**Background**

A company that guards hospital grounds and business parks needs an outdoor patrol robot with a pan-tilt camera head. It will drive on paved paths among pedestrians and send back daylight and thermal pictures. The company runs its own fleet, repairs it on site and pays for every repair.

**Goals**

- Patrol at 1.5 m/s for 5 hours on one charge, at an average draw of no more than 200 W.
- Climb 10% ramps and cross 20 mm thresholds with 15 kg of extra equipment on top.
- Turn round on a path 1.5 m wide.
- Carry the cameras at least 0.9 m above the ground. They must turn endlessly at 40 deg/s, and tilt from 45 deg down to straight up at 20 deg/s.
- Stop all motion from a button on either side. Touching a person ahead must stop the drive without a hard knock.
- Let one person push a dead robot away.

**Constraints**

- Volume: 100 robots a year.
- Size: no more than 850 mm wide, 1,100 mm long and 1,300 mm high.
- Mass: 85 kg without the extra equipment.
- Supply: 48 V nominal. The existing docks charge at 54.6 V and 10 A through two contacts, 188 and 208 mm above the ground.
- Weather: left out in rain all year.
- Abuse: a 150 N push at camera height, from any side, must neither tip nor damage the robot.
- Repair: tyres, motors, battery, electronics and cameras must be replaceable on site with hand tools.
- Cost: no more than €16,000 for parts and assembly.

**Design reasoning**

## What the ramp, the kerb and a push ask for

I size for 98 kg, my estimate of the finished robot, plus 15 kg of equipment: 113 kg, or 1,109 N. I expect about 65% on the drive wheels. Both figures are to be checked on a scale.

- **Ramp:** 110 N of slope and 33 N of rolling drag (3%) make 143 N. On two 430 mm tyres that is 143 × 0.215 / 2 = 15.4 N m a wheel.
- **Threshold:** a drive wheel carries 360 N, and a 20 mm edge meets it 91 mm ahead of its axle. That takes 360 × 0.091 = 33 N m a wheel for a moment. Pulling both casters over takes 388 × 0.725 = 281 N, or 30 N m.
- **Push:** 150 N at 1.005 m tips with 151 N m.

## Turning round on a 1.5 m path

| Choice | Taken | Alternative | Why it loses |
|---|---|---|---|
| Steering | two driven wheels in front, two casters behind | four driven wheels, skid steered | scrubbing takes 1,109 × 0.8 × 0.27 = 240 N m, or 41 N m at each of four wheels |
| | | steered axle | at 35 deg lock it needs over 2.2 m |
| Drive motors | upright, on right-angle gearboxes | in line with the axle | 144 mm is left to the robot's middle; motor, brake and encoder alone fill it |
| Head drives | worm gears | planetary gears | they turn back without power and need brakes |
| Body | bent and welded sheet | moulded panels | each €10,000 of tools adds €100 to a robot in the first year |

The chosen layout pivots about the middle of its drive axle. A caster tyre sweeps farthest, at 680 mm, so the circle is 1.36 m.

## Wheel drives that survive kerbs

Each wheel has a 250 W motor with a 40:1 gearbox: 0.8 N m × 40 × 0.85 = 27 N m rated, 50 N m peak. Its spring brake holds 0.8 × 40 = 32 N m, against 11.8 N m on the ramp.

The gearbox should not carry the robot. A 25 mm C45 shaft runs in two 6205 bearings, 55 mm apart, and a keyed coupling joins it to the gearbox. If one wheel takes half the weight, doubled for a kerb, it sees 1.1 kN. The outer bearing then carries 1.1 × 90.5 / 55 = 1.8 kN, against a static rating of 7.8 kN. Bending there is 39 N m, or 26 MPa.

A pull knob behind the hatch opens both brakes through cables, so that a dead robot rolls.

## Holding the cameras up

The cameras' axis lies 1,005 mm high on a 180 mm square aluminium column. The 2 mm deck should not have to carry a push, so four M8 bolts pass through it into the steel frame. They see 150 × 0.45 = 68 N m, or 375 N each over their 90 mm pitch.

Pan and tilt each have a drive of the same kind: stepper, 2:1 belt and 40:1 worm. Half the stepper's 0.42 N m gives 0.21 × 2 × 40 × 0.35 = 5.9 N m; I rate it at 5. A 20 m/s wind on one pod asks for about 6 N × 0.135 m = 0.8 N m. The 4.8 deg lead angle locks at rest if friction exceeds about 0.08, though vibration may make it creep; that is to be tested. A slip ring allows endless pan. Tilt ends on hard stops about 4 deg outside its range.

## Stopping without a hard knock

Within 1.2 m of anything ahead, lidars and ultrasonic probes slow the robot to 0.15 m/s, and it never reverses faster than that. A switching rubber edge across the full 730 mm front has 16 mm of give. Braking at 30 N m a wheel gives 279 N, so 113 kg stops in 4.6 mm on the level. The remaining 11.4 mm allows 76 ms for switching; from 0.25 m/s only about 13 ms would be left. Stop buttons at both deck edges cut the power of the drives and head motors and let the spring brakes close.

## Power, leads and rain

A 48 V, 30 Ah pack holds 1,440 Wh; the patrol takes 1,000 Wh. It sits low behind the axle. Two strips, 130 mm wide, meet the dock even when the robot arrives off centre.

Main switch and seven fuses sit behind a side hatch. Leads to the head run inside the column, through the slip ring and the hollow tilt shaft. The antennas' studs have O-rings, leads pass the deck in grommets, glands or hollow studs, and the vents have drained hoods.

## Making 100 a year with little tooling

| Pieces | Material | Process and what it asks |
|---|---|---|
| Frame | S235 tube 30 × 30 × 1.5, plate | sawn or laser cut, welded; square ends |
| Body panels, floor | DC01, 1.2 mm | laser, brake, weld; 1.5 mm bend radius on most folds |
| Deck, bumper bar | 5052-H32 | laser and brake |
| Column, flanges, head structure | 6061-T6 | sawn, laser cut, turned or milled |
| Head covers | A356 | sand cast; 3.5 mm walls, 1.5 deg draft, one pattern for both halves |
| Pod bodies | 6063-T6 | own extrusion, sawn; screw ports in the profile |
| Wheel shafts, hubs | C45 | turned, keyed |
| Pan spindle, tilt shaft | stainless 303 | turned hollow for leads |
| Worms and wheels | 16MnCr5, phosphor bronze | turned and hardened; hobbed |

Cost decides on steel for the body, which a site workshop can also weld. Mass decides on aluminium above it. Gearmotors, wheels, casters, battery, cameras, lidars and computers are bought.

## Building it and getting back in

The chassis is welded and coated first. Nose sensors, bumper, casters and service box follow, then wheel drives, battery and electronics. The deck is fitted out on the bench and closed with five M5 screws. Column, head and camera pods go on last.

Drive wheels come off with four nuts each. For the electronics or battery, the column comes off first, then the deck. A gearmotor also needs its wheel and the battery out. That is slow, so fuses, switch and brake release have their own hatch.

## Check against the brief

- **Speed 1.5 m/s:** met; 66.7 rpm on a 430 mm tyre, of the 3,000 / 40 = 75 rpm that the gearmotor gives.
- **5 hours, 200 W:** capacity met, with 69% used; average draw to be tested. Listed loads take 89 W and rolling 33 × 1.5 = 50 W; the 61 W left must cover losses, brakes, probes and head motors, which has to be worked out.
- **10% ramp:** met; 15.4 of 27 N m.
- **20 mm threshold:** to be tested. Torque suffices, but the edge lies 91 mm ahead of the drive axle and 195 mm below it, so the tyres need a friction of 91 / 195 = 0.47 there, which a wet edge may not give. If they slip, larger drive tyres must lower that figure.
- **15 kg on top:** to be tested. Loose equipment could slide off, so eight M6 rivet nuts sit in pairs through deck and ribs, between the fittings. They are closed below and bedded in sealant, and a screw shuts each one that is not in use. All 15 kg on one pair causes only about 21 MPa in its rib. Fittings crowd the deck: the gaps at the pairs are about 85 to 145 mm wide, so one large box will not fit.
- **Turning in 1.5 m:** met, 1.36 m.
- **Cameras:** height met, 1,005 mm against 900. Range met: endless pan, tilt from 45 deg down to 90 deg up. Speeds of 40 and 20 deg/s to be tested under load. The rear antennas stand in their view; they must be shortened or moved, unless the buyer agrees to them.
- **Stop buttons:** met, one on each side.
- **Touch stop:** ahead to be tested, for the switching time. Down a 10% ramp only 279 − 110 = 169 N is left to stop the robot. From 0.25 m/s that would take 21 mm, more than the edge gives; from 0.15 m/s it takes 113 × 0.15² / (2 × 169) = 7.5 mm and leaves (16 − 7.5) / 0.15 = 57 ms for switching. Slowing to that speed from 1.5 m/s takes 113 × (1.5² − 0.15²) / (2 × 169) = 0.74 m there, so it starts 1.2 m away, which leaves 0.3 s for sensing. Behind, missed: the tail has probes but no contact edge; it must get one that stops reversing, and its fit with the dock, the swinging casters and the 1.5 m turn has to be worked out.
- **Pushing a dead robot:** to be tested; the gearboxes still turn.
- **Size:** met; 730 of 850 mm wide, 946 of 1,100 long with casters trailing, 1,175 of 1,300 high.
- **Mass 85 kg:** missed by about 13 kg. Nose rollers and tail edge will add to that. The steel body is the price of cheap making and repair. Its panels weigh about 17.5 kg; aluminium of the same thickness saves 17.5 × (1 − 2.7 / 7.85) = 11.5 kg, too little unless the frame changes as well. Would the buyer rather pay for both in aluminium, which is harder to weld on site and easier to tip, or accept the mass?
- **Supply and dock:** met; 48 V, strips centred at 188 and 208 mm. The blocking diode behind them drops some voltage, so the dock leaves the pack slightly short of full.
- **Rain:** to be tested.
- **150 N push:** missed down a 10% ramp; on the level to be tested. The worst case is forwards, over the drive wheels: without equipment the weight lies only about 0.165 m behind their axle, so 961 N × 0.165 m = 159 N m barely resists 151. Down the ramp the weight moves forwards by a tenth of its height, and 8 mm is enough to tip the robot. Support rollers under the nose must catch the robot; their clearance over thresholds and ramp feet has to be worked out. A push on one pod also puts 20 N m back through the pan worm, whose drive is rated at 5. That it does no damage isn't shown: the worm's teeth and bearings have to be worked out for this load.
- **Repair with hand tools:** met for motors, battery, electronics and cameras, though slowly. Tyres are swapped with their wheels: four nuts on a drive wheel, the axle bolt on a caster.
- **Cost:** not costed, so €16,000 isn't shown; parts and assembly hours have to be added up before release. Sheet work, sand castings and bought drives serve it.

One more compromise: the column hides a sector of about 65 deg behind the upper lidar. At the tail, 775 mm behind that lidar, it is 2 × 775 × tan 32.5° = 990 mm wide; the probes there look straight back from the middle 316 mm and cannot cover it all. The robot therefore reverses at no more than 0.15 m/s, but it also needs the tail edge to rely on; its stop down a ramp is to be tested.

The model that follows has neither nose rollers nor a tail edge yet, and both hold up its release; the metal of frame and panels waits for the buyer's answer.

design.py (build123d, millimetres) builds the pieces and their assembly, and ends with product, the parts list, where each made piece names the folder of its shop programs. Its other words: bodies: what moves as one, the first standing still; joins: how the copies of a body hold; joints: a tree, each at 0 in the pose drawn; stops: copies that meet at the end of a range; couples: gears, screws, belts and cables; rolls: how it runs on the floor; cables: drawn only; order: each copy with the way it comes from, and how far; show: about six seconds of the product at work; along: threaded on before the wire is fixed; carries: the load of its use; yearly: how many are made in a year; spec: the ratings, loads, sizes and flows of such a product; drives: what moves each axis; tools: tool points with their payload. Part 1 of 5:

FILE: design.py
"""Outdoor patrol robot: two driven wheels, two casters, a pan-tilt camera head on a column.

The origin lies on the floor under the middle of the drive axle; the robot drives toward +y.
"""
import math
from functools import cache

from build123d import *


# Wheels
TYRE_D, TYRE_W = 430, 95
AXLE_Z = TYRE_D / 2
RIM_SEAT, RIM_D, RIM_W = 254, 280, 66  # 10 inch rim
SPOKES, STUD_CIRCLE, STUD_HOLE, STUD_KNURL = 8, 100, 10.5, 10.56
CASTER_D, CASTER_W, TRAIL = 210, 65, 55
CASTER_X, CASTER_Y = 200, -480
CASTER_HOLES = [(x, y) for x in (-40, 40) for y in (-52.5, 52.5)]  # 105 x 80 caster plate

# Body panels
SKIN, SKIN_R = 1.2, 1.5  # sheet thickness and inside bend radius
EDGE_BREAK = 0.3  # brushed onto the cut edges of outer sheets that are too large to tumble; drawn square
TAIL_Y, NOSE_Y = -585, 255
BODY_X, WALL_X = 265, 250  # half widths at the tail and between the wheels
CORNER_R, SEAM_Y, JOG_Y = 25, -538, -305
SKIRT_Z, BELLY_Z, STEP_Y = 218, 160, (-380, -315)
SHOULDER_Z, RIM_Z, ARCH_Z = 500, 422, 458  # top of the rim round the body, its lower edge, and that over the wheels
ARCH_Y = (-270, -180)
DECK_X, DECK_REAR, DECK_FRONT, DECK_Z, DECK_CUT = 335, -620, 110, 555, 63
DECK_T, DECK_INSET, DECK_FRONT_ANGLE = 2, 3, 75
HOOD_Y, HOOD_ANGLE, FENDER_L, FENDER_LIP, NOSE_X = 150, 45, 110, 30, 270
GASKET_T, GASKET_GAP = 6, 4  # closed-cell foam
RIB, RIB_WALL, RIB_L, RIB_Y = (20, 30), 1.5, 654, (-478, -262)
FIXINGS = [(s * x, y) for y, xs in zip(RIB_Y, ((260, 310), (130, 180))) for x in xs for s in (-1, 1)]  # for extra equipment, between the deck's fittings
FIXING_NUT = (6, 9, 13, 1.5, 22)  # closed rivet nut: thread, shank, head and its height, length
LUG, LUG_T, LUG_HOLE_Z = (30, 40), 5, 28
LUG_Y = (-450, 20)
VENT, VENT_Z = (84, 64), 375
REAR_VENT_X, LEFT_VENT_Y, RIGHT_VENT_Y = 112, -195, -460
FAN_PITCH = 50  # 60 mm fan
VENT_HOOD, VENT_SILL, VENT_DRAIN, VENT_DRAIN_X = (80, 74, 36), -31.5, (8, 3), 34.5  # inside sizes of the hood behind a vent; its floor, from the vent's middle
RIM_PLUG = (-DECK_X, -85, 480)
PLUG_WAY = 16  # a hole that lets a lead's plug pass
HATCH_Y, HATCH_Z, HATCH_GAP = (-528, -340), (330, 420), 1
PIVOT_X, PIVOT_Y, LOCK_Y, CAM_GRIP = -256, -350, -500, 16.2
BOX_X, BOX_Y = -220, (-532, -333)  # service box behind the hatch
SWITCH_Y, RELEASE_Y, FUSE_Y, FUSE_Z, SERVICE_Z = -418, -374, -483, 356, 398
FUSE_BODY, FUSE_FLANGE, FUSE_SCREWS = (60, 26, 24), (86, 34, 3), [(-37, 0), (37, 0)]
RELEASE_PULL, RELEASE_L = 10, 36  # the brake release knob's stroke and barrel
BOX_STUDS = [(y, z) for y in (-548, -318) for z in (350, 400)]
PROBE_D, END_PROBE_X, END_PROBE_Z = 18, (122, 158), 250
DROP_PROBES = [(x, 215) for x in (-170, 170)]  # look down for kerbs and steps
SIDE_PROBE_Y, SIDE_PROBE_Z = -400, (289, 316)
SOCKET_X, SOCKET_Z = -150, 320
CONTACT_W, CONTACT_Z, CONTACT_H, CONTACT_L, CONTACT_R, CONTACT_BEVEL = 150, 198, 44, 42, 4, 1.5
STRIP, STRIP_Z, STRIP_SCREW_X, BLOCK_SCREW_X = (130, 14, 3), 10, 32, 63
GUSSET_X, GUSSET_H, GUSSET_DEPTH, GUSSET_TOE = 50, 82, 28, 4  # behind the contacts' tab
BUMPER_Z, BUMPER_H, BUMPER_T, BUMPER_LEG, EDGE_CAP_T = 155, 26, 4, 16, 4
BUMPER_W = 730  # covers both tyres
BUFFER_X, BUFFER_Z, BUFFER_L = 200, (175, 215), 20  # two rows, so that a push can't fold the bar under

# Frame
TUBE, TUBE_WALL, TUBE_R = 30, 1.5, 2.5
FRAME_X, TAIL_X = WALL_X - SKIN, BODY_X - SKIN
RAIL_Z = 270
CROSS_Y = (TAIL_Y + SKIN + TUBE / 2, -360)
RAIL_Y = (CROSS_Y[1] + TUBE / 2, NOSE_Y - SKIN)
BULKHEAD_Y = -312
PLATE_T = 6
CASTER_PLATE_X = (100, 256)
COLUMN_Y, BRIDGE_Y, COLUMN_BAR_T, COLUMN_BOLT_X, COLUMN_WAY = -40, 75, 8, 104, 50
BRIDGE_Z = DECK_Z - DECK_T - COLUMN_BAR_T - TUBE
COLUMN_BOLTS = [(x, y) for x in (-COLUMN_BOLT_X, COLUMN_BOLT_X) for y in (-45, 45)]
COLUMN_BAR_HOLES = [(0, y) for _, y in COLUMN_BOLTS[:2]]
FLOOR_WAY, NOSE_WAY = (0, -535), (0, 225)  # cable holes in the floor and the front panel's foot
WAY_D, HOOD_LEADS = 30, ((-4, 0), (4, 0))
FLOOR_LEADS = ((-7, -4), (-7, 4), (7, -4), (7, 4), (0, -7), (0, 7))
DRAIN_D, FLOOR_DRAINS = 6, [(x, 150) for x in (-200, 200)]
WELL_DRAINS = [(x, y) for x in (-150, 150) for y in (-65, 65)]

# Battery and electronics
BATTERY, BATTERY_Y, WELL_Z = (330, 156, 190), -218, 120
WELL = (BATTERY[0] + 8, BATTERY[1] + 8)
STRAP_X, STRAP_W, STRAP_T = 188, 40, 2
PAD_X, PAD_T, PAD_GAP = 138, 6, 4.2
SHELF_X, SHELF_Y, SHELF_T = (-165, 215), (-541, -325), 4
MOUNT_H, PILLAR_H = 30, 90
MOUNT_THREAD, MOUNT_WASHER = 6, (6, 12, 1)  # depth of a rubber mount's tapped hole; a DIN 988 ring keeps the screw off its floor
POWER_Z = RAIL_Z + PLATE_T + MOUNT_H + SHELF_T
COMPUTER_Z = POWER_Z + PILLAR_H + SHELF_T
MOUNTS = [(x, y) for x in (-120, 120) for y in (-530, -390)]
PILLARS = [(x, y) for x in (-153, 203) for y in (-529, -337)]
EAR = 5  # a unit's screws lie this far beyond its case
UNITS = {  # case length, width and height; turn; places
    "Motor driver": ((110, 70, 34), 0, [(42, -375), (42, -470)]),
    "Converter 24 V": ((90, 56, 30), 90, [(170, -440)]),
    "Converter 12 V": ((90, 56, 30), 90, [(-65, -488)]),
    "Contactor": ((50, 46, 46), 90, [(-65, -378)]),
    "Probe hub": ((100, 44, 20), 90, [(-137, -460)]),
    "Charge diode": ((50, 26, 22), 0, [(68, -526)]),
    "Computer": ((170, 116, 55), 0, [(-60, -455)]),
    "Positioning receiver": ((100, 56, 28), 0, [(-70, -360)]),
    "Router": ((110, 70, 30), 0, [(125, -500)]),
}
POWER_UNITS, COMPUTER_UNITS = list(UNITS)[:6], list(UNITS)[6:]
BOARD_T, SPACER_H = 1.6, 8
BOARD, BOARD_AT = (140, 110), (122, -397)
BOARD_HOLES = [(x, y) for x in (-65, 0, 65) for y in (-50, 50)]
BOARD_PLUGS = {  # middle of each plug on the controller board
    "supply": (50, 43), "contactor": (33, 43), "left brake": (17, 43), "right brake": (-17, 43), "bumper": (-50, 43),
    "red lamp": (50, -43), "blue lamp": (33, -43), "beacon": (17, -43), "fan": (-17, -43), "air": (-33, -43), "computer": (-50, -43),
    "left driver": (62, 30), "right driver": (62, 10), "head": (62, -9), "probes": (62, -27),
    "left stop": (-62, 32), "right stop": (-62, 10), "charger": (-62, -9), "battery": (-62, -27),
}

# Wheel drive, along the axle from the side panel's outer face
WHEEL_MID, HUB_FACE, WALL_T = 65, 61, SKIN + PLATE_T
BOLT_CIRCLE, FLANGE_D, BARREL_D, HOUSING_T, BELL_T = 84, 100, 66, 10, 13
WHEEL_BEARINGS, CLIP_GROOVE = (-33, 22), (55, 2.15)  # 6205 bearings, DIN 472 groove
SEAL_Z, HUB_Z, HUB_END, SHAFT_END, HUB_WASHER_T = 41, 51, 77, 105, 6
GEARBOX_Z, GEARBOX_CIRCLE, MOTOR_Z, BELL_FLOOR = -106, 52, -197, -98
STUB_D, STUB_ENDS, COUPLING_D, COUPLING_Z, KEY_WAY_D = 20, (-68, -70), 36, (-102.5, -35.5), 8  # wheel shaft and gearbox shaft meet in the coupling
HUB_KEY, HUB_KEY_Z = (8, 7, 20), 63  # DIN 6885
COUPLING_KEY, COUPLING_KEY_Z = (6, 6, 28), (-52, -86)  # DIN 6885; 50 MPa on the flank at rated torque
HOUSING = [(22, -36), (BARREL_D / 2 - 0.03, -36), (BARREL_D / 2 - 0.03, 0), (FLANGE_D / 2, 0), (FLANGE_D / 2, HOUSING_T), (BARREL_D / 2, HOUSING_T), (BARREL_D / 2, 48), (26, 48), (26, WHEEL_BEARINGS[0]), (22, WHEEL_BEARINGS[0])]
BELL = [(20, GEARBOX_Z), (37, GEARBOX_Z), (37, -WALL_T - BELL_T), (FLANGE_D / 2, -WALL_T - BELL_T), (FLANGE_D / 2, -WALL_T), (BARREL_D / 2, -WALL_T), (BARREL_D / 2, BELL_FLOOR), (20, BELL_FLOOR)]
TIGHT_25, EASY_25, EASY_20 = 25.01, 24.99, 19.98  # k6 under a bearing, g6 in a hub
ABUTMENT_D = 34  # leaves a face of 32 for the rings of the 6205 bearings
SHOULDERS, SLEEVE_Z = (WHEEL_BEARINGS[0] + 15, WHEEL_BEARINGS[1]), WHEEL_BEARINGS[1] + 15
WHEEL_SHAFT = [
    (0, STUB_ENDS[0]), (EASY_20 / 2, STUB_ENDS[0]), (EASY_20 / 2, -35), (TIGHT_25 / 2, -35), (TIGHT_25 / 2, SHOULDERS[0]), (ABUTMENT_D / 2, SHOULDERS[0]), (ABUTMENT_D / 2, SHOULDERS[1]), (TIGHT_25 / 2, SHOULDERS[1]),
    (TIGHT_25 / 2, SLEEVE_Z - 0.3), (EASY_25 / 2, SLEEVE_Z), (EASY_25 / 2, HUB_END - 1), (8, HUB_END - 1), (8, SHAFT_END), (0, SHAFT_END),
]
WHEEL_HUB = [(12.5, HUB_Z), (62, HUB_Z), (62, HUB_FACE), (27, HUB_FACE), (27, HUB_END), (12.5, HUB_END)]
SEAL_SLEEVE = [(12.5, SLEEVE_Z), (16, SLEEVE_Z), (16, HUB_Z), (12.5, HUB_Z)]
COUPLING = [(STUB_D / 2, COUPLING_Z[0]), (COUPLING_D / 2, COUPLING_Z[0]), (COUPLING_D / 2, COUPLING_Z[1]), (STUB_D / 2, COUPLING_Z[1])]

# On the deck
ROD_AT, ROD_TOP = [(-295, -520), (295, -520)], 1040
MAST_AT, MAST_TOP = (0, -420), 1175
FOOT_H = 30
SEAL_R, SEAL_H, STALK_SEAL_R, STALK_SEAL_H = 11, 1.5, 8, 1.1  # seats of the 18 x 2 and 13 x 1.5 O-rings round the studs
ANTENNA_FOOT = [(SEAL_R, 0), (20, 0), (20, 8), (14, FOOT_H), (SEAL_R, FOOT_H), (SEAL_R, FOOT_H - SEAL_H), (8.25, FOOT_H - SEAL_H), (8.25, SEAL_H), (SEAL_R, SEAL_H)]
DISC_AT, DISC_D, DISC_FOOT_H, STALK_D, STALK_H = [(-245, -365), (245, -365)], 160, 10, 22, 92
DISC_FOOT = [(SEAL_R, 0), (42, 0), (42, 6), (36, DISC_FOOT_H), (STALK_SEAL_R, DISC_FOOT_H), (STALK_SEAL_R, DISC_FOOT_H - STALK_SEAL_H), (6.25, DISC_FOOT_H - STALK_SEAL_H), (6.25, SEAL_H), (SEAL_R, SEAL_H)]
SURVEY_THREAD = (15.88, 2.309)  # 5/8-11 UNC
STALK = [(0, -16), (6, -16), (6, DISC_FOOT_H), (STALK_D / 2, DISC_FOOT_H), (STALK_D / 2, STALK_H), (SURVEY_THREAD[0] / 2, STALK_H), (SURVEY_THREAD[0] / 2, STALK_H + 16), (0, STALK_H + 16)]
GLAND_AT = [(-170, -320), (170, -320)]
ROUND_AT, ROUND_H = (150, -470), 14
ROUND_PLATE = [(0, 0), (93, 0), (95, 2), (95, 8), (83, ROUND_H), (0, ROUND_H)]
ROUND_POCKET_R, ROUND_POCKET_Y, ROUND_POCKET_H = 80, 10, 10  # hollow underneath, behind its studs
STUB_AT, WHIP_AT, STUB_HOLE = [(52, -390), (94, -440)], (186, -428), 10.5
LAMP_AT, LAMP = [(-265, -235), (265, -235)], (100, 150, 34)
LAMP_GASKET_T, LAMP_GAP, LAMP_GASKET_RIM = 2, 1.6, 3
LAMP_STUD_Y, GROMMET_ROOM = 55, 24
BEACON_AT = (-145, -165)
STATION_AT, STATION, STATION_SCREW_X = (0, -205), (190, 90, 205), 60
SPEAKER_AT, SPEAKER_BOX, SPEAKER_SLOT = (-75, -530), (220, 120), (126, 10, 56)
LID_H, LID_PLAY, SPEAKER_PILLAR_H = 18, 0.5, 110
SPEAKER_HOLES = [(x, y) for x in (-31, 31) for y in (-31, 31)]
SPEAKER_PILLARS = [(x, y) for x in (-85, 85) for y in (-31, 31)]
BAFFLE, CONE_D, BAFFLE_FOAM, BAFFLE_GAP = (146, 84, 3), 68, 3, 2
SPEAKER_WAY = (SPEAKER_AT[0] + 60, SPEAKER_AT[1])
STOP_AT = [(-285, -80), (285, -80)]  # one at each edge of the deck, clear of all fittings

# Sensor housing on the nose
SENSOR_X, SENSOR_Y, SENSOR_TOP, SENSOR_T, SENSOR_R = 75, (125, NOSE_Y), 538, 2, 8
ROOF_T, ROOF_BEVEL = 8, 5
SCAN_Z, SCAN_Y, SCANNER_Y = (482, 504), 176, 215
SENSOR_FOOT, SENSOR_FOOT_RUN, SENSOR_SCREW_PITCH = (20, 116, 6), 70, 92  # its middle lies so far down the hood
SENSOR_FEET = [(s * (SENSOR_X - SENSOR_T - SENSOR_FOOT[0] / 2), SENSOR_FOOT_RUN) for s in (-1, 1)]
SENSOR_SCREWS = [(x, run) for x, middle in SENSOR_FEET for run in (middle - SENSOR_SCREW_PITCH / 2, middle + SENSOR_SCREW_PITCH / 2)]
HOOD_WAY = 30
POST_Y, POST_D, POST_WALL, POST_H, POST_FLANGE, POST_FLANGE_T, POST_CIRCLE = 190, 80, 2, 145, 112, 5, 98
POST_TOP = SENSOR_TOP + POST_H + 2 * POST_FLANGE_T
LIDAR_D, LIDAR_H = 109, 82
GUARD_D, GUARD_T, GUARD_BAR, GUARD_BACK = 118, 12, (44, LIDAR_H + 1, 8), -63.5
LIDAR_LEAD_H, POST_GROMMET_H = 10, 110  # where the lead leaves the lidar and enters the post, over the foot of each

# Column and head
COLUMN, COLUMN_WALL, COLUMN_R = 180, 3, 8
COLUMN_TOP, COLUMN_CAP_T, COLUMN_FOOT_T = 860, 10, 6
HEAD_BOLTS = [(x, y) for x in (-75, 75) for y in (-75, 75)]
PAN, TILT_Z, TILT_RANGE = 45, 1005, (-45, 90)
FLANGE_T, BASE_D, BASE_TOP, TABLE_D, TABLE_Z = 8, 140, 903, 150, (905, 919)
BASE_Z = COLUMN_TOP + FLANGE_T
POD_X, POD_D, POD_W, POD_L, POD_WALL = 135, 92, 82, 194, 2
POD_GASKET_T, POD_GASKET_GAP, POD_CAP_T = 1, 0.8, 3
HOOD_L, HOOD_T, HOOD_R, HOOD_SCREW_Y = 216, 1.5, 47, 43
HOOD_ARCS, HOOD_LIP = ((122, 35), (-35, -52)), 3  # where its two rolled parts begin and end
WINDOW_D, APERTURE, BEZEL_T, BEZEL_EDGE, BEZEL_CIRCLE = 60, 50, 7, 1, 82
COVER_WALL, COLLAR_D, COLLAR_X, COLLAR_BORE = 3.5, 80, 92.5, 51
PARTING, DRAFT = -1.5, math.tan(math.radians(1.5))  # of the cast cover
FOOT_GASKET, FOOT_GAP = (140, TABLE_D, 3), 2  # closed-cell foam
SEAM_GASKET_T, SEAM_GAP = 2, 1.6
COVER_ROWS = [(918, 75, 74.5, 2), (935, 75, 74.5, 2), (950, 76, 74.5, 2), (965, 80, 73.5, 2.3), (985, 85, 70, 2.7), (1005, 87, 66, 3), (1025, 85, 59, 3), (1042, 79, 48, 2.9), (1054, 68, 35, 2.7), (1061, 54, 22, 2.4), (1065, 32, 9, 2.2)]  # height, half width, half depth, fullness

# Inside the head
MODULE, TEETH, WORM_D, WHEEL_W, BACKLASH = 1.5, 40, 18, 16, 0.04
LEAD_ANGLE = math.degrees(math.asin(MODULE / WORM_D))
WORM_LEAD = math.pi * MODULE / math.cos(math.radians(LEAD_ANGLE))
WHEEL_D = TEETH * MODULE / math.cos(math.radians(LEAD_ANGLE))
CENTRES = (WHEEL_D + WORM_D) / 2
SHIM_T = 0.5  # under the tilt drive; picked from 0.3 to 0.7 in steps of 0.05, to set its backlash
WORM_H = TILT_Z - TABLE_Z[1] - SHIM_T - CENTRES  # the worm's axis above the bracket's foot
WORM_L, WORM_GAP = 28, WORM_LEAD / 2 + BACKLASH
CHEEK_X, CHEEK_Y, BRACKET_FOOT, BRACKET_EDGE, CAP_CIRCLE, CAP_T = 19, (26, 34), 8, 5, 30, 3
WORM_SEAT, BRACKET_HOLE = 22, 5  # 608 bearing; wide holes, to set the pan drive's backlash
BRACKET_SCREWS = [(-15, y) for y in (-16, 0, 16)]
CAP_ANGLES = (-30, 90, 210)
BELT_PITCH, BELT_TEETH, PULLEY_TEETH, BELT_SPAN, BELT_ANGLE = 2, 79, (40, 20), 48.6, -30  # GT2
MOTOR_AT = (BELT_SPAN * math.cos(math.radians(BELT_ANGLE)), BELT_SPAN * math.sin(math.radians(BELT_ANGLE)))
MOTOR_HOLES = [(MOTOR_AT[0] + x, MOTOR_AT[1] + y) for x in (-15.5, 15.5) for y in (-15.5, 15.5)]  # NEMA 17
PULLEY_Z, BELT_Z = 5, 16.5
WHEEL_KEY, MAGNET_R, MAGNET_SEAT = (6, 6, 14), 24, (4.1, 2)  # DIN 6885 key
PAN_WHEEL_Z, TILT_WHEEL_X = COLUMN_TOP - WORM_H, -14
SPACER_L, BOSS_D = 33, 60
PAN_BEARINGS = (PAN_WHEEL_Z + WHEEL_W / 2 + SPACER_L, 881)  # 6005 bearings
PAN_SEAL_Z, SPINDLE_END, SPINDLE_CIRCLE, BASE_CIRCLE = BASE_TOP - 7, 795, 38, 116
PAN_CLIP_GROOVE = (49.5, 1.85)  # DIN 472
PAN_BASE = [(23.5, 848), (BOSS_D / 2, 848), (BOSS_D / 2, BASE_Z), (BASE_D / 2, BASE_Z), (BASE_D / 2, BASE_TOP), (23.5, BASE_TOP), (23.5, PAN_SEAL_Z), (20.5, PAN_SEAL_Z), (20.5, PAN_BEARINGS[1] + 12), (23.5, PAN_BEARINGS[1] + 12)]
SPINDLE_BORE, HOSE_ROOM = 12.2, (16, 806)  # the slip ring's hose bends freely in the wider mouth
SPINDLE = [
    (HOSE_ROOM[0] / 2, SPINDLE_END), (EASY_25 / 2, SPINDLE_END), (EASY_25 / 2, PAN_BEARINGS[1] + 12), (15, PAN_BEARINGS[1] + 12), (15, TABLE_Z[0]), (24.98, TABLE_Z[0]), (24.98, TABLE_Z[0] + 6),
    (SPINDLE_BORE / 2, TABLE_Z[0] + 6), (SPINDLE_BORE / 2, HOSE_ROOM[1]), (HOSE_ROOM[0] / 2, HOSE_ROOM[1]),
]
TURNTABLE = [(25, TABLE_Z[0]), (TABLE_D / 2 - 2, TABLE_Z[0]), (TABLE_D / 2, TABLE_Z[0] + 2), (TABLE_D / 2, TABLE_Z[1]), (7, TABLE_Z[1]), (7, TABLE_Z[0] + 6), (25, TABLE_Z[0] + 6)]
BEARING_GAP = PAN_BEARINGS[1] - PAN_BEARINGS[0] - 12  # two spacers of one length, so that the nut clamps the inner rings and not the balls
BEARING_SPACER = [(20.5, 0), (23.45, 0), (23.45, BEARING_GAP), (20.5, BEARING_GAP)]
SPINDLE_SPACER = [(12.55, 0), (14.3, 0), (14.3, BEARING_GAP), (12.55, BEARING_GAP)]
WHEEL_SPACER = [(12.55, 0), (14.3, 0), (14.3, SPACER_L), (12.55, SPACER_L)]
WHEEL_BORE = [(13, WHEEL_W / 2), (12.5, WHEEL_W / 2 - 0.5), (12.5, 0.5 - WHEEL_W / 2), (13, -WHEEL_W / 2)]
TIGHT_8, EASY_8, WORM_SHOULDER, WORM_END = 8.006, 7.99, CHEEK_Y[1] - 7, 55  # k5 under the 608 bearings, g6 in the pulley
CAP_SHIM_T = 0.5  # under the bearing cap; picked from 0.05 to 0.6 in steps of 0.05, to take up the worm's end play
CAP_Y, CAP_SHOULDER = CHEEK_Y[1] + CAP_SHIM_T, WORM_SHOULDER + CAP_SHIM_T
WORM = [
    (0, -CAP_Y), (TIGHT_8 / 2, -CAP_Y), (TIGHT_8 / 2, -CAP_SHOULDER), (6, -CAP_SHOULDER), (6, -WORM_L / 2 - 1), (7, -WORM_L / 2), (WORM_D / 2 + MODULE, -WORM_L / 2), (WORM_D / 2 + MODULE, WORM_L / 2),
    (7, WORM_L / 2), (6, WORM_L / 2 + 1), (6, WORM_SHOULDER), (TIGHT_8 / 2, WORM_SHOULDER), (TIGHT_8 / 2, CHEEK_Y[1]), (EASY_8 / 2, CHEEK_Y[1] + 1), (EASY_8 / 2, WORM_END), (0, WORM_END),
]
UPRIGHT_X, UPRIGHT_T, UPRIGHT_W, UPRIGHT_SCREW_Y, TILT_BEARING_X = 54, 10, 48, 15, 55
COVER_SCREW_Z, COVER_SLEEVE = (938, 975), (4.2, 6, 8)  # hollow dowels round the upper screws centre the covers on the tilt axis
DOWEL, STOP_PIN_X, STOP_PIN_R, STOP_HEAD_D = (4, 12), 50, 7, 10
STOP_PIN, STOP_SEAT = (5.008, 20), 4.98  # hardened 5 m6 dowel, pressed into a seat that is reamed undersize
STOP_PIN_ANGLES = [turn - TILT_RANGE[0] - sum(TILT_RANGE) / 2 for turn in (90, 270)]
STOP_SWING = 90 - math.degrees(math.asin((STOP_HEAD_D + STOP_PIN[0]) / 2 / MAGNET_R))  # from the middle of the range to either stop
SHAFT_X, CABLE_SLOT, FLAT_X, FLAT_R, FLAT_W = 97, (8, 26, 26), 73, 11.5, 10
TILT_SHAFT = [(6, -SHAFT_X), (EASY_25 / 2, -SHAFT_X), (EASY_25 / 2, TILT_WHEEL_X + WHEEL_W / 2), (14.3, TILT_WHEEL_X + WHEEL_W / 2), (14.3, TILT_BEARING_X), (EASY_25 / 2, TILT_BEARING_X), (EASY_25 / 2, SHAFT_X), (6, SHAFT_X)]
HUB_NECK_R, HUB_NECK_X = 20, 82  # leaves room for the home switch's lead
POD_HUB = [(12.5, 65), (HUB_NECK_R, 65), (HUB_NECK_R, HUB_NECK_X), (25, HUB_NECK_X), (25, POD_X - POD_W / 2), (12.5, POD_X - POD_W / 2)]
POD_CIRCLE, RING_X, RING_GROOVE = 36, 88, (46, 4)  # groove for a 46 x 3 O-ring
SLED, SLED_Y, SLED_SCREW_Y, CAMERA_SCREW_Y = (8, 30), (-55, 80), 28, (10, 68)
HANGER_X, HANGER_Z, HANGER_T, HANGER_W = -50, 787, 3, 110
HANGER_SCREWS = [(-66, y) for y in (-30, 30)]
SLIP_CIRCLE, SLIP_ANGLES = 30, (60, -60)
HOSE, HOSE_Z = (9, 12, 35), 6  # turns the slip ring's rotor
HEAD_BOARD, HEAD_BOARD_Z = (110, 64), 816
HEAD_BOARD_HOLES = [(x, y) for x in (-49, 49) for y in (-14, 27)]
HEAD_PLUGS = {"bus": (-34, -26), "pan motor": (-16, -26), "tilt motor": (2, -26), "pan home": (19, -26), "tilt home": (34, -26)}

X, Y, Z = Vector(1, 0, 0), Vector(0, 1, 0), Vector(0, 0, 1)
CUT = Mode.SUBTRACT
PITCH = {3: 0.5, 4: 0.7, 5: 0.8, 6: 1, 8: 1.25, 10: 1.5, 12: 1.75, 16: 2}
SUNK = {3: 6.8, 4: 9}  # countersinks for ISO 10642
CLEAR = {3: 3.4, 4: 4.5, 5: 5.5, 6: 6.6, 8: 9, 10: 11}


# Features


def polar(radius, angle):
    return radius * math.cos(math.radians(angle)), radius * math.sin(math.radians(angle))


def circle_of(diameter, angles=(45, 135, 225, 315)):
    return [polar(diameter / 2, a) for a in angles]


def about(middle, size):
    return middle - size / 2, middle + size / 2


def block(xs, ys, zs, mode=Mode.ADD):
    with Locations((sum(xs) / 2, sum(ys) / 2, sum(zs) / 2)):
        Box(abs(xs[1] - xs[0]), abs(ys[1] - ys[0]), abs(zs[1] - zs[0]), mode=mode)


def rods(d, starts, way, length, mode=Mode.ADD):
    with Locations(*[Plane(start, z_dir=way) for start in starts]):
        Cylinder(d / 2, length, align=(Align.CENTER, Align.CENTER, Align.MIN), mode=mode)


def disc(d, zs, mode=Mode.ADD):
    rods(d, [(0, 0, min(zs))], Z, abs(zs[1] - zs[0]), mode)


def holes(d, starts, way, depth):
    rods(d, starts, way, depth, CUT)


def tapped(size, starts, way, depth):
    """Blind threads, with the tap drill three pitches deeper."""
    holes(size, starts, way, depth)
    holes(size - PITCH[size], starts, way, depth + 3 * PITCH[size])


def on_z(points, z):
    return [(x, y, z) for x, y in points]


def prism(plane, points, depth, radius=0, mode=Mode.ADD):
    with BuildSketch() as outline:
        Polygon(*points, align=None)
        if radius:
            fillet(outline.vertices(), radius)
    extrude(plane * outline.sketch, depth, dir=plane.z_dir, mode=mode)


def pad(plane, size, depth, radius=0, at=((0, 0),), mode=Mode.ADD):
    """Rectangles with round corners; a radius of half the width gives slots."""
    with BuildSketch() as outline:
        with Locations(*at):
            if 2 * radius >= min(size):
                SlotOverall(max(size), min(size), rotation=0 if size[0] > size[1] else 90)
            elif radius:
                RectangleRounded(*size, radius)
            else:
                Rectangle(*size)
    extrude(plane * outline.sketch, depth, dir=plane.z_dir, mode=mode)


def hexagon(flats, zs, mode=Mode.ADD):
    with BuildSketch() as outline:
        RegularPolygon(flats / 2, 6, major_radius=False)
    extrude(Plane.XY.offset(min(zs)) * outline.sketch, abs(zs[1] - zs[0]), dir=Z, mode=mode)


def turned(profile, radius=0, mode=Mode.ADD):
    """A body of revolution about z from (radius, z) points."""
    with BuildSketch() as outline:
        Polygon(*profile, align=None)
        if radius:
            fillet([v for v in outline.vertices() if v.X > 0], radius)
    revolve(Plane.XZ * outline.sketch, Axis.Z, mode=mode)


def ring(inside, outside, zs, mode=Mode.ADD):
    turned([(inside / 2, zs[0]), (outside / 2, zs[0]), (outside / 2, zs[1]), (inside / 2, zs[1])], mode=mode)


def broken(profile, edge=0.5):
    """The profile with a lead-in chamfer on each square outside corner."""
    points = []
    for a, b, c in zip(profile[-1:] + profile, profile, profile[1:] + profile[:1]):
        before, after = (Vector(b) - Vector(a)).normalized(), (Vector(c) - Vector(b)).normalized()
        if b[0] > 0 and before.cross(after).Z > 0.99:
            points += [(b[0] - before.X * edge, b[1] - before.Y * edge), (b[0] + after.X * edge, b[1] + after.Y * edge)]
        else:
            points.append(b)
    return points


def keyway(key, shaft_d, z):
    """A DIN 6885 seat in a shaft, on its +x side."""
    pad(Plane((shaft_d / 2 - key_depth(key), 0, z), x_dir=Z, z_dir=X), (key[2], key[0]), key[1], key[0] / 2, mode=CUT)


def key_depth(key):
    return key[1] / 2 + 0.5


def hub_keyway(key, bore):
    """How far a hub's keyway reaches from the axis."""
    return bore / 2 + key[1] - key_depth(key) + 0.3


def folded(plane, line, thickness, radii, depth):
    """A bent strip: line is one face of the sheet, the metal lies to its left, radii are inside radii."""
    ways = [(Vector(b) - Vector(a)).normalized() for a, b in zip(line, line[1:])]
    lefts = [Z.cross(w) for w in ways]
    other = [Vector(p) + (a + b) * (thickness / (1 + a.dot(b))) for p, a, b in zip(line, lefts[:1] + lefts, lefts + lefts[-1:])]
    with BuildSketch() as section:
        Polygon(*line, *[(p.X, p.Y) for p in reversed(other)], align=None)
        for k, radius in enumerate(radii, 1):
            left = ways[k - 1].cross(ways[k]).Z > 0
            fillet(section.vertices().sort_by_distance(line[k])[0], radius + thickness * left)
            fillet(section.vertices().sort_by_distance(other[k])[0], radius + thickness * (not left))
    extrude(plane * section.sketch, depth, dir=plane.z_dir)


def flange(sheet, start, end, angle, thickness, radius, outline, relief=0):
    """A flange on the edge from start to end of a sheet that lies above its plane and left of that edge.

    It folds toward the plane's normal. outline: points along the edge and out from the bend. relief: the bend stops so far short of
    each corner. Gives the flange's plane.
    """
    a, b = (sheet.from_local_coords(p) for p in (start, end))
    along, up = (b - a).normalized(), sheet.z_dir
    out = along.cross(up)
    hinge = a + up * (thickness + radius)
    with BuildSketch() as cut:
        Rectangle((b - a).length - 2 * relief, thickness, align=Align.MIN)
    revolve(Plane(a + along * relief, x_dir=along, z_dir=out) * cut.sketch, Axis(hinge, -along), angle)
    cos, sin = math.cos(math.radians(angle)), math.sin(math.radians(angle))
    normal = up * cos - out * sin
    plane = Plane(hinge - normal * (thickness + radius) + (b - a), x_dir=-along, z_dir=normal)
    prism(plane, outline, thickness)
    return plane


def oblong(length, height, over=0):
    """A flange's outline; over: it reaches so far past each end of its bend, to close a corner."""
    return [(-over, 0), (length + over, 0), (length + over, height), (-over, height)]


def facing(origin, z_dir, x_dir=None):
    return Location(Plane(origin, x_dir=x_dir, z_dir=z_dir))


def side_plane(x):
    """Sketches in (y, z), extruded toward +x."""
    return Plane.YZ.offset(x)


def end_plane(y):
    """Sketches in (x, z), extruded toward -y."""
    return Plane.XZ.offset(-y)


# Frame: welded from tube and plate


def frame_tube(length):
    with BuildPart() as tube:
        pad(Plane.XY, (TUBE, TUBE), length, TUBE_R)
        pad(Plane.XY, (TUBE - 2 * TUBE_WALL,) * 2, length, TUBE_R - TUBE_WALL, mode=CUT)
    return tube.part


CROSS_L = 2 * (BODY_X - CORNER_R)
TUBE_LENGTHS = {"rail": RAIL_Y[1] - RAIL_Y[0], "cross_tube": 2 * FRAME_X, "tail_tube": CROSS_L, "post": BRIDGE_Z - RAIL_Z - TUBE}


@cache
def make_rail():
    return frame_tube(TUBE_LENGTHS["rail"])


@cache
def make_cross_tube():
    return frame_tube(TUBE_LENGTHS["cross_tube"])


@cache
def make_tail_tube():
    return frame_tube(TUBE_LENGTHS["tail_tube"])


@cache
def make_post():
    return frame_tube(TUBE_LENGTHS["post"])


@cache
def make_drive_plate():
    """Hangs under a rail, in the wheel drive's coordinates: x is up."""
    top, bottom = RAIL_Z - AXLE_Z, BELLY_Z + SKIN - AXLE_Z
    with BuildPart() as plate:
        prism(Plane.XY.offset(-WALL_T), [(bottom, -60), (top, -90), (top, 90), (bottom, 60)], PLATE_T)
        disc(BARREL_D + 0.4, (-WALL_T, 0), CUT)
        holes(CLEAR[8], on_z(circle_of(BOLT_CIRCLE), 0), -Z, WALL_T)
    return plate.part


CASTER_PLATE_Y = (CROSS_Y[0] + TUBE / 2, CROSS_Y[1] - TUBE / 2)


@cache
def make_caster_plate():
    with BuildPart() as plate:
        inner, outer = CASTER_PLATE_X
        prism(Plane.XY, [(inner, CASTER_PLATE_Y[0]), (outer, CASTER_PLATE_Y[0]), (outer, CASTER_PLATE_Y[1]), (inner, CASTER_PLATE_Y[1])], PLATE_T, 3)
        pad(Plane.XY, (116, 76), PLATE_T, 15, at=[((inner + outer) / 2, CASTER_Y)], mode=CUT)
        holes(CLEAR[10], [(CASTER_X + x, CASTER_Y + y, 0) for x, y in CASTER_HOLES], Z, PLATE_T)
        holes(6, on_z(MOUNTS[2:], 0), Z, PLATE_T)
    return plate.part


@cache
def make_column_bar():
    """Spans the two bridges and takes two of the column's bolts."""
    with BuildPart() as bar:
        pad(Plane.XY, (TUBE, 2 * BRIDGE_Y + 16), COLUMN_BAR_T, 3)
        holes(8, on_z(COLUMN_BAR_HOLES, 0), Z, COLUMN_BAR_T)
    return bar.part


# Body: folded panels, welded to each other and to the frame

PANEL_TOP = SHOULDER_Z - SKIN
SLOPE = math.radians(HOOD_ANGLE)


def under_hood(y):
    """Height of the hood's underside."""
    return SHOULDER_Z - (y - HOOD_Y) * math.tan(SLOPE) - SKIN / math.cos(SLOPE)


def side_panel(side):
    """side: 1 right, -1 left."""
    with BuildPart() as panel:
        line = [(BODY_X, SEAM_Y), (BODY_X, JOG_Y), (WALL_X, JOG_Y + BODY_X - WALL_X), (WALL_X, NOSE_Y - SKIN)]
        folded(Plane.XY.offset(BELLY_Z), [(side * x, y) for x, y in line][::side], SKIN, [SKIN_R] * 2, PANEL_TOP - BELLY_Z)
        through = side_plane(-BODY_X)
        prism(through, [(SEAM_Y, BELLY_Z), (STEP_Y[1], BELLY_Z), (STEP_Y[0], SKIRT_Z), (SEAM_Y, SKIRT_Z)], 2 * BODY_X, mode=CUT)
        prism(through, [(HOOD_Y - 3, PANEL_TOP), (HOOD_Y + 2, under_hood(HOOD_Y + 2)), (NOSE_Y, under_hood(NOSE_Y)), (NOSE_Y, PANEL_TOP)], 2 * BODY_X, mode=CUT)
        pad(through, VENT, 2 * BODY_X, 3, at=[(RIGHT_VENT_Y if side > 0 else LEFT_VENT_Y, VENT_Z)], mode=CUT)
        holes(PROBE_D + 0.4, [(-BODY_X, SIDE_PROBE_Y, z) for z in SIDE_PROBE_Z], X, 2 * BODY_X)
        holes(BARREL_D + 0.4, [(-BODY_X, 0, AXLE_Z)], X, 2 * BODY_X)
        holes(CLEAR[8], [(-BODY_X, y, AXLE_Z + z) for y, z in circle_of(BOLT_CIRCLE)], X, 2 * BODY_X)
        if side < 0:
            block((-BODY_X, 0), HATCH_Y, HATCH_Z, CUT)
            holes(4, [(-BODY_X, y, z) for y, z in BOX_STUDS[2:]], X, SKIN)
    return panel.part


@cache
def make_right_panel():
    return side_panel(1)


@cache
def make_left_panel():
    return side_panel(-1)


@cache
def make_rear_panel():
    low = CONTACT_Z - CONTACT_H / 2
    with BuildPart() as panel:
        line = [(-BODY_X, SEAM_Y), (-BODY_X, TAIL_Y), (BODY_X, TAIL_Y), (BODY_X, SEAM_Y)]
        folded(Plane.XY.offset(SKIRT_Z), line, SKIN, [CORNER_R - SKIN] * 2, PANEL_TOP - SKIRT_Z)
        block(about(0, CONTACT_W), (TAIL_Y, TAIL_Y + SKIN), (low, SKIRT_Z))  # tab for the charging contacts
        inside = end_plane(TAIL_Y + SKIN)
        pad(inside, (2 * STRIP_SCREW_X + 24, 36), SKIN, 4, at=[(0, CONTACT_Z)], mode=CUT)
        pad(inside, VENT, SKIN, 3, at=[(REAR_VENT_X, VENT_Z)], mode=CUT)
        holes(CLEAR[4], [(x, TAIL_Y, CONTACT_Z) for x in (-BLOCK_SCREW_X, BLOCK_SCREW_X)], Y, SKIN)
        holes(PROBE_D + 0.4, [(s * x, TAIL_Y, END_PROBE_Z) for s in (-1, 1) for x in END_PROBE_X], Y, SKIN)
        holes(4, [(-BODY_X, y, z) for y, z in BOX_STUDS[:2]], X, SKIN)
        holes(20.4, [(SOCKET_X, TAIL_Y, SOCKET_Z)], Y, SKIN)
    return panel.part


@cache
def make_tab_gusset():
    """Leads the dock's push from the contacts' tab up to the tail tube; its clipped corner clears the floor's seam"""
    with BuildPart() as gusset:
        prism(Plane.XY, [(0, -GUSSET_H), (GUSSET_TOE, -GUSSET_H), (GUSSET_DEPTH, 0), (GUSSET_TOE, 0), (0, -GUSSET_TOE)], SKIN)
    return gusset.part


@cache
def make_front_panel():
    with BuildPart() as panel:
        line = [(NOSE_X, NOSE_Y - 15), (NOSE_X, NOSE_Y), (-NOSE_X, NOSE_Y), (-NOSE_X, NOSE_Y - 15)]
        folded(Plane.XY.offset(BELLY_Z), line, SKIN, [SKIN_R] * 2, under_hood(NOSE_Y) - BELLY_Z)
        holes(CLEAR[6], [(x, NOSE_Y, z) for x in (-BUFFER_X, BUFFER_X) for z in BUFFER_Z], -Y, SKIN)
        holes(PROBE_D + 0.4, [(s * x, NOSE_Y, END_PROBE_Z) for s in (-1, 1) for x in END_PROBE_X], -Y, SKIN)
        holes(16.4, [(NOSE_WAY[0], NOSE_Y, NOSE_WAY[1])], -Y, SKIN)
    return panel.part


@cache
def make_floor():
    """High over the casters, low under the drives"""
    with BuildPart() as floor:
        line = [(TAIL_Y + SKIN, RAIL_Z - SKIN), (BULKHEAD_Y, RAIL_Z - SKIN), (BULKHEAD_Y, BELLY_Z), (NOSE_Y - SKIN, BELLY_Z)]
        folded(side_plane(-TAIL_X), line, SKIN, [SKIN_R] * 2, 2 * TAIL_X)
        low, high = Plane.XY.offset(BELLY_Z), Plane.XY.offset(RAIL_Z - SKIN)
        for s in (-1, 1):
            prism(low, [(s * TAIL_X, JOG_Y - 1), (s * FRAME_X, JOG_Y - 1 + TAIL_X - FRAME_X), (s * FRAME_X, NOSE_Y), (s * TAIL_X, NOSE_Y)], SKIN, mode=CUT)
            prism(high, [(s * TAIL_X, TAIL_Y + CORNER_R), (s * (BODY_X - CORNER_R), TAIL_Y + SKIN), (s * TAIL_X, TAIL_Y + SKIN)], SKIN, mode=CUT)
        pad(low, WELL, SKIN, at=[(0, BATTERY_Y)], mode=CUT)
        holes(8.7, [(x, BATTERY_Y, BELLY_Z) for x in (-STRAP_X, STRAP_X)], Z, SKIN)
        holes(CLEAR[10], [(s * CASTER_X + x, CASTER_Y + y, RAIL_Z) for s in (-1, 1) for x, y in CASTER_HOLES], -Z, SKIN)
        holes(10, on_z(MOUNTS, RAIL_Z), -Z, SKIN)
        holes(WAY_D, on_z([FLOOR_WAY], RAIL_Z), -Z, SKIN)
        holes(PROBE_D + 0.4, on_z(DROP_PROBES, BELLY_Z), Z, SKIN)
        holes(DRAIN_D, on_z(FLOOR_DRAINS, BELLY_Z), Z, SKIN)
    return floor.part


def tray(plane, size, height, thickness, radius):
    """A sheet with four upturned sides, welded at the corners; size and height are outside sizes."""
    x, y = size[0] / 2 - thickness - radius, size[1] / 2 - thickness - radius
    corners = [(-x, -y), (x, -y), (x, y), (-x, y)]
    prism(plane, corners, thickness)
    for a, b in zip(corners, corners[1:] + corners[:1]):
        flange(plane, a, b, 90, thickness, radius, oblong(math.dist(a, b), height - thickness - radius, radius - 0.2))


@cache
def make_battery_well():
    """Hangs under the floor"""
    with BuildPart() as well:
        tray(Plane.XY, (WELL[0] + 2 * SKIN, WELL[1] + 2 * SKIN), BELLY_Z - WELL_Z, SKIN, SKIN_R)
        holes(DRAIN_D, on_z(WELL_DRAINS, 0), Z, SKIN)
    return well.part


def deck_outline(inset, front):
    """The deck's plan with its cut corners, as (x, -y): the sheets that use it lie face down."""
    x, rear, cut = DECK_X - inset, DECK_REAR + inset, DECK_CUT - inset * (2 - math.sqrt(2))
    return [(x, -front), (x, -rear - cut), (x - cut, -rear), (cut - x, -rear), (-x, -rear - cut), (-x, -front)]


def face_down(z):
    return Plane((0, 0, z), x_dir=X, z_dir=-Z)


HOOD = Plane((0, HOOD_Y, SHOULDER_Z), x_dir=X, z_dir=(0, math.sin(SLOPE), math.cos(SLOPE)))  # the hood's outer face; y runs down it


@cache
def make_shoulder():
    """The overhanging rim round the body, with the hood and its fenders."""
    edge = SKIN + SKIN_R
    setback = edge * math.tan(SLOPE / 2)
    corners, top = deck_outline(edge, HOOD_Y - setback), face_down(SHOULDER_Z)
    deep, shallow, lip, mitre = SHOULDER_Z - RIM_Z - edge, SHOULDER_Z - ARCH_Z - edge, FENDER_LIP - edge, math.tan(SLOPE / 2) + 0.02  # a gap for the weld
    with BuildPart() as shoulder:
        prism(top, corners, SKIN)
        for a, b in zip(corners[1:4], corners[2:5]):
            flange(top, a, b, 90, SKIN, SKIN_R, oblong(math.dist(a, b), deep, 0.5), SKIN)
        length, rear = math.dist(*corners[:2]), -corners[1][1]
        skirt = [(-0.5, 0), (length, 0), (length - shallow * mitre, shallow), (ARCH_Y[1] - rear, shallow), (ARCH_Y[0] - rear, deep), (-0.5, deep)]
        flange(top, corners[0], corners[1], 90, SKIN, SKIN_R, skirt, SKIN)
        flange(top, corners[4], corners[5], 90, SKIN, SKIN_R, [(length - u, v) for u, v in skirt], SKIN)
        width, run = 2 * corners[0][0], (NOSE_Y + 2 - HOOD_Y) / math.cos(SLOPE) - setback
        step = width / 2 - NOSE_X
        hood = flange(top, corners[5], corners[0], HOOD_ANGLE, SKIN, SKIN_R, [(0, 0), (width, 0), (width, FENDER_L), (width - step, FENDER_L + 10), (width - step, run), (step, run), (step, FENDER_L + 10), (0, FENDER_L)])
        fender = [(0, 0), (FENDER_L, 0), (FENDER_L - lip, lip), (lip * mitre, lip)]
        flange(hood, (0, FENDER_L), (0, 0), 90, SKIN, SKIN_R, fender)
        flange(hood, (width, 0), (width, FENDER_L), 90, SKIN, SKIN_R, [(FENDER_L - u, v) for u, v in fender])
        half = [(FRAME_X, 85), (FRAME_X, JOG_Y + 14), (TAIL_X - 1, JOG_Y), (TAIL_X - 1, TAIL_Y + 28)]  # the way in under the deck
        prism(Plane.XY.offset(PANEL_TOP), half + [(-x, y) for x, y in reversed(half)], SKIN, mode=CUT)
        holes(CLEAR[5], [HOOD.from_local_coords(p) for p in SENSOR_SCREWS], -HOOD.z_dir, SKIN)
        holes(WAY_D, [HOOD.from_local_coords((0, HOOD_WAY))], -HOOD.z_dir, SKIN)
        holes(PLUG_WAY, [RIM_PLUG], X, SKIN)
    return shoulder.part


@cache
def make_deck_lug():
    """Stands on the shoulder and takes a deck screw"""
    with BuildPart() as lug:
        prism(Plane.XY.offset(-LUG_T), [(-LUG[0] / 2, 0), (LUG[0] / 2, 0), (LUG[0] / 2, LUG[1] - 6), (LUG[0] / 2 - 6, LUG[1]), (6 - LUG[0] / 2, LUG[1]), (-LUG[0] / 2, LUG[1] - 6)], LUG_T)
        holes(5, [(0, LUG_HOLE_Z, 0)], -Z, LUG_T)
    return lug.part


DECK_EDGE = DECK_X - DECK_INSET
LUGS = [facing((s * (DECK_EDGE - DECK_T), y, SHOULDER_Z), s * X, s * Y) for s in (-1, 1) for y in LUG_Y] + [facing((0, DECK_REAR + DECK_INSET + DECK_T, SHOULDER_Z), -Y, X)]
DECK_DROP = DECK_Z - SHOULDER_Z - GASKET_GAP


def shifted(points, by):
    return [(x + by[0], y + by[1]) for x, y in points]


@cache
def make_deck():
    edge, lean = 2 * DECK_T, math.radians(DECK_FRONT_ANGLE)
    corners, top = deck_outline(DECK_INSET + edge, DECK_FRONT - edge), face_down(DECK_Z)
    leg = DECK_DROP - edge
    with BuildPart() as deck:
        prism(top, corners, DECK_T)
        for a, b in zip(corners[1:4], corners[2:5]):
            flange(top, a, b, 90, DECK_T, DECK_T, oblong(math.dist(a, b), leg, 0.7), DECK_T / 2)
        length = math.dist(*corners[:2])
        side = [(-0.7, 0), (length + 1.5, 0), (length + 1.5 + leg / math.tan(lean), leg), (-0.7, leg)]
        flange(top, corners[0], corners[1], 90, DECK_T, DECK_T, side, DECK_T / 2)
        flange(top, corners[4], corners[5], 90, DECK_T, DECK_T, [(length - u, v) for u, v in side], DECK_T / 2)
        flange(top, corners[5], corners[0], DECK_FRONT_ANGLE, DECK_T, DECK_T, oblong(2 * corners[0][0], (DECK_DROP - edge + DECK_T * math.cos(lean)) / math.sin(lean), 1.7), DECK_T / 2)
        for lug in map(Plane, LUGS):
            holes(CLEAR[5] + 0.5, [lug.from_local_coords((0, LUG_HOLE_Z))], lug.z_dir, DECK_T)
        holes(FIXING_NUT[1], on_z(FIXINGS, DECK_Z), -Z, DECK_T)
        fittings = {  # holes under what stands on the deck
            16.5: ROD_AT + GLAND_AT + [MAST_AT, BEACON_AT], 12.5: DISC_AT, STUB_HOLE: STUB_AT + [WHIP_AT], 22.3: STOP_AT, COLUMN_WAY: [(0, COLUMN_Y)],
            PLUG_WAY: LAMP_AT + [STATION_AT, SPEAKER_WAY], CLEAR[8]: shifted(COLUMN_BOLTS, (0, COLUMN_Y)),
            CLEAR[5]: shifted([(-STATION_SCREW_X, 0), (STATION_SCREW_X, 0)], STATION_AT),
            CLEAR[4]: shifted(SPEAKER_PILLARS, SPEAKER_AT) + [(x, y + s * LAMP_STUD_Y) for x, y in LAMP_AT for s in (-1, 1)],
        }
        for d, points in fittings.items():
            holes(d, on_z(points, DECK_Z), -Z, DECK_T)
    return deck.part


@cache
def make_deck_rib():
    """Both ribs have the holes of all fixings, so that they are one piece; the deck covers those not used"""
    with BuildPart() as rib:
        pad(Plane.XY, RIB, RIB_L)
        pad(Plane.XY, [side - 2 * RIB_WALL for side in RIB], RIB_L, mode=CUT)
        holes(FIXING_NUT[1], [(0, RIB[1] / 2, RIB_L / 2 + x) for x, _ in FIXINGS], -Y, RIB_WALL)
    return rib.part


@cache
def make_deck_gasket():
    """Under the deck's edge, notched round the lugs"""
    with BuildPart() as gasket:
        plane = face_down(GASKET_T)
        prism(plane, deck_outline(DECK_INSET - 0.3, DECK_FRONT + 14.5), GASKET_T)
        prism(plane, deck_outline(DECK_INSET + 15, DECK_FRONT + 2), GASKET_T, mode=CUT)
        for lug in map(Plane, LUGS):
            seat = Plane((lug.origin.X, lug.origin.Y, 0), x_dir=lug.x_dir, z_dir=Z)
            pad(seat, (LUG[0] + 10, LUG_T + 4), GASKET_T, 1, at=[(0, (LUG_T + 4) / 2 - 0.3)], mode=CUT)
    return gasket.part


@cache
def make_grille():
    """Spot welded behind a vent; the rear one carries the fan."""
    with BuildPart() as grille:
        pad(Plane.XY, (VENT[0] + 24, VENT[1] + 24), SKIN, 4)
        pad(Plane.XY, (22, 3), SKIN, 1.5, at=[(x, 6 * k) for x in (-25, 0, 25) for k in range(-4, 5) if abs(k) < 4 or x == 0], mode=CUT)
        pad(Plane.XY, VENT_DRAIN, SKIN, VENT_DRAIN[1] / 2, at=[(s * VENT_DRAIN_X, VENT_SILL + VENT_DRAIN[1] / 2) for s in (-1, 1)], mode=CUT)  # drains the hood
        holes(CLEAR[4], on_z(circle_of(FAN_PITCH * math.sqrt(2)), 0), Z, SKIN)
    return grille.part


@cache
def make_vent_hood():
    """Behind a grille: air passes over its top, spray strikes its back and runs out again"""
    width, height, depth = VENT_HOOD
    x, back = width / 2 - SKIN_R, face_down(depth + SKIN)
    corners = [(-x, -VENT_SILL - height), (x, -VENT_SILL - height), (x, -VENT_SILL - SKIN_R), (-x, -VENT_SILL - SKIN_R)]
    with BuildPart() as hood:
        prism(back, corners, SKIN)
        for a, b in zip(corners[1:], corners[2:] + corners[:1]):
            flange(back, a, b, 90, SKIN, SKIN_R, oblong(math.dist(a, b), depth - SKIN_R, SKIN_R - 0.2))
    return hood.part

HATCH_MID = sum(HATCH_Z) / 2
CAM_X = -BODY_X + CAM_GRIP  # near face of the lock's cam


@cache
def make_service_box():
    """Behind the hatch: bears its pin, takes the lock's cam, holds main switch, fuses and brake release"""
    size = (BOX_Y[1] - BOX_Y[0] + 2 * SKIN, HATCH_Z[1] - HATCH_Z[0] + 2 * SKIN)
    edge = SKIN + SKIN_R
    with BuildPart() as box:
        back = Plane((BOX_X, sum(BOX_Y) / 2, HATCH_MID), x_dir=Y, z_dir=-X)
        x, y, deep = size[0] / 2 - edge, size[1] / 2 - edge, TAIL_X + BOX_X - edge
        prism(back, [(-x, -y), (x, -y), (x, y), (-x, y)], SKIN)
        for s in (-1, 1):
            flange(back, (s * x, s * y), (-s * x, s * y), 90, SKIN, SKIN_R, oblong(2 * x, deep))
            end = flange(back, (s * x, -s * y), (s * x, s * y), 90, SKIN, SKIN_R, oblong(2 * y, deep - edge))
            outside = Plane(end.from_local_coords((2 * y, 0, SKIN)), x_dir=-end.x_dir, z_dir=-end.z_dir)
            flange(outside, (2 * y, deep - edge), (0, deep - edge), 90, SKIN, SKIN_R, oblong(2 * y, 20))
        holes(CLEAR[4] + 0.5, [(-TAIL_X, y, z) for y, z in BOX_STUDS], X, SKIN)
        holes(5.2, [(PIVOT_X, PIVOT_Y, HATCH_Z[0] - SKIN)], Z, size[1])
        holes(22.4, [(BOX_X, SWITCH_Y, HATCH_MID)], -X, SKIN)
        holes(20.4, [(BOX_X, FUSE_Y, SERVICE_Z), (BOX_X, RELEASE_Y, HATCH_MID)], -X, SKIN)
        pad(side_plane(BOX_X - SKIN), (FUSE_BODY[0] + 1, FUSE_BODY[1] + 1), SKIN, 2, at=[(FUSE_Y, FUSE_Z)], mode=CUT)
        holes(CLEAR[4], [(BOX_X, y, z) for y, z in shifted(FUSE_SCREWS, (FUSE_Y, FUSE_Z))], -X, SKIN)
        block((CAM_X - 0.5, CAM_X + 2.8), (BOX_Y[0] - SKIN, BOX_Y[0]), about(HATCH_MID, 64), CUT)
    return box.part


@cache
def make_hatch():
    """Its long returns close against the service box."""
    ys, zs = (HATCH_Y[0] + HATCH_GAP, HATCH_Y[1] - HATCH_GAP), (HATCH_Z[0] + HATCH_GAP, HATCH_Z[1] - HATCH_GAP)
    back = BOX_X - SKIN
    with BuildPart() as hatch:
        folded(end_plane(ys[1]), [(back, zs[1]), (-BODY_X, zs[1]), (-BODY_X, zs[0]), (back, zs[0])], SKIN, [SKIN_R] * 2, ys[1] - ys[0])
        low = Plane.XY.offset(zs[0])
        prism(low, [(back, ys[1]), (PIVOT_X + 7, ys[1]), (PIVOT_X + 7, LOCK_Y + 50), (back, LOCK_Y + 10)], zs[1] - zs[0], mode=CUT)
        prism(low, [(back, ys[0]), (back, LOCK_Y - 10), (PIVOT_X, ys[0])], zs[1] - zs[0], mode=CUT)
        holes(5.2, [(PIVOT_X, PIVOT_Y, zs[0])], Z, zs[1] - zs[0])
        with BuildSketch(side_plane(-BODY_X)):
            with Locations((LOCK_Y, HATCH_MID)):
                Circle(19.2 / 2)
                Rectangle(20, 16.2, mode=Mode.INTERSECT)
        extrude(amount=SKIN, mode=CUT)
    return hatch.part


BUMPER_FACE = Plane((0, 0, BUMPER_T), x_dir=-X, z_dir=-Z)
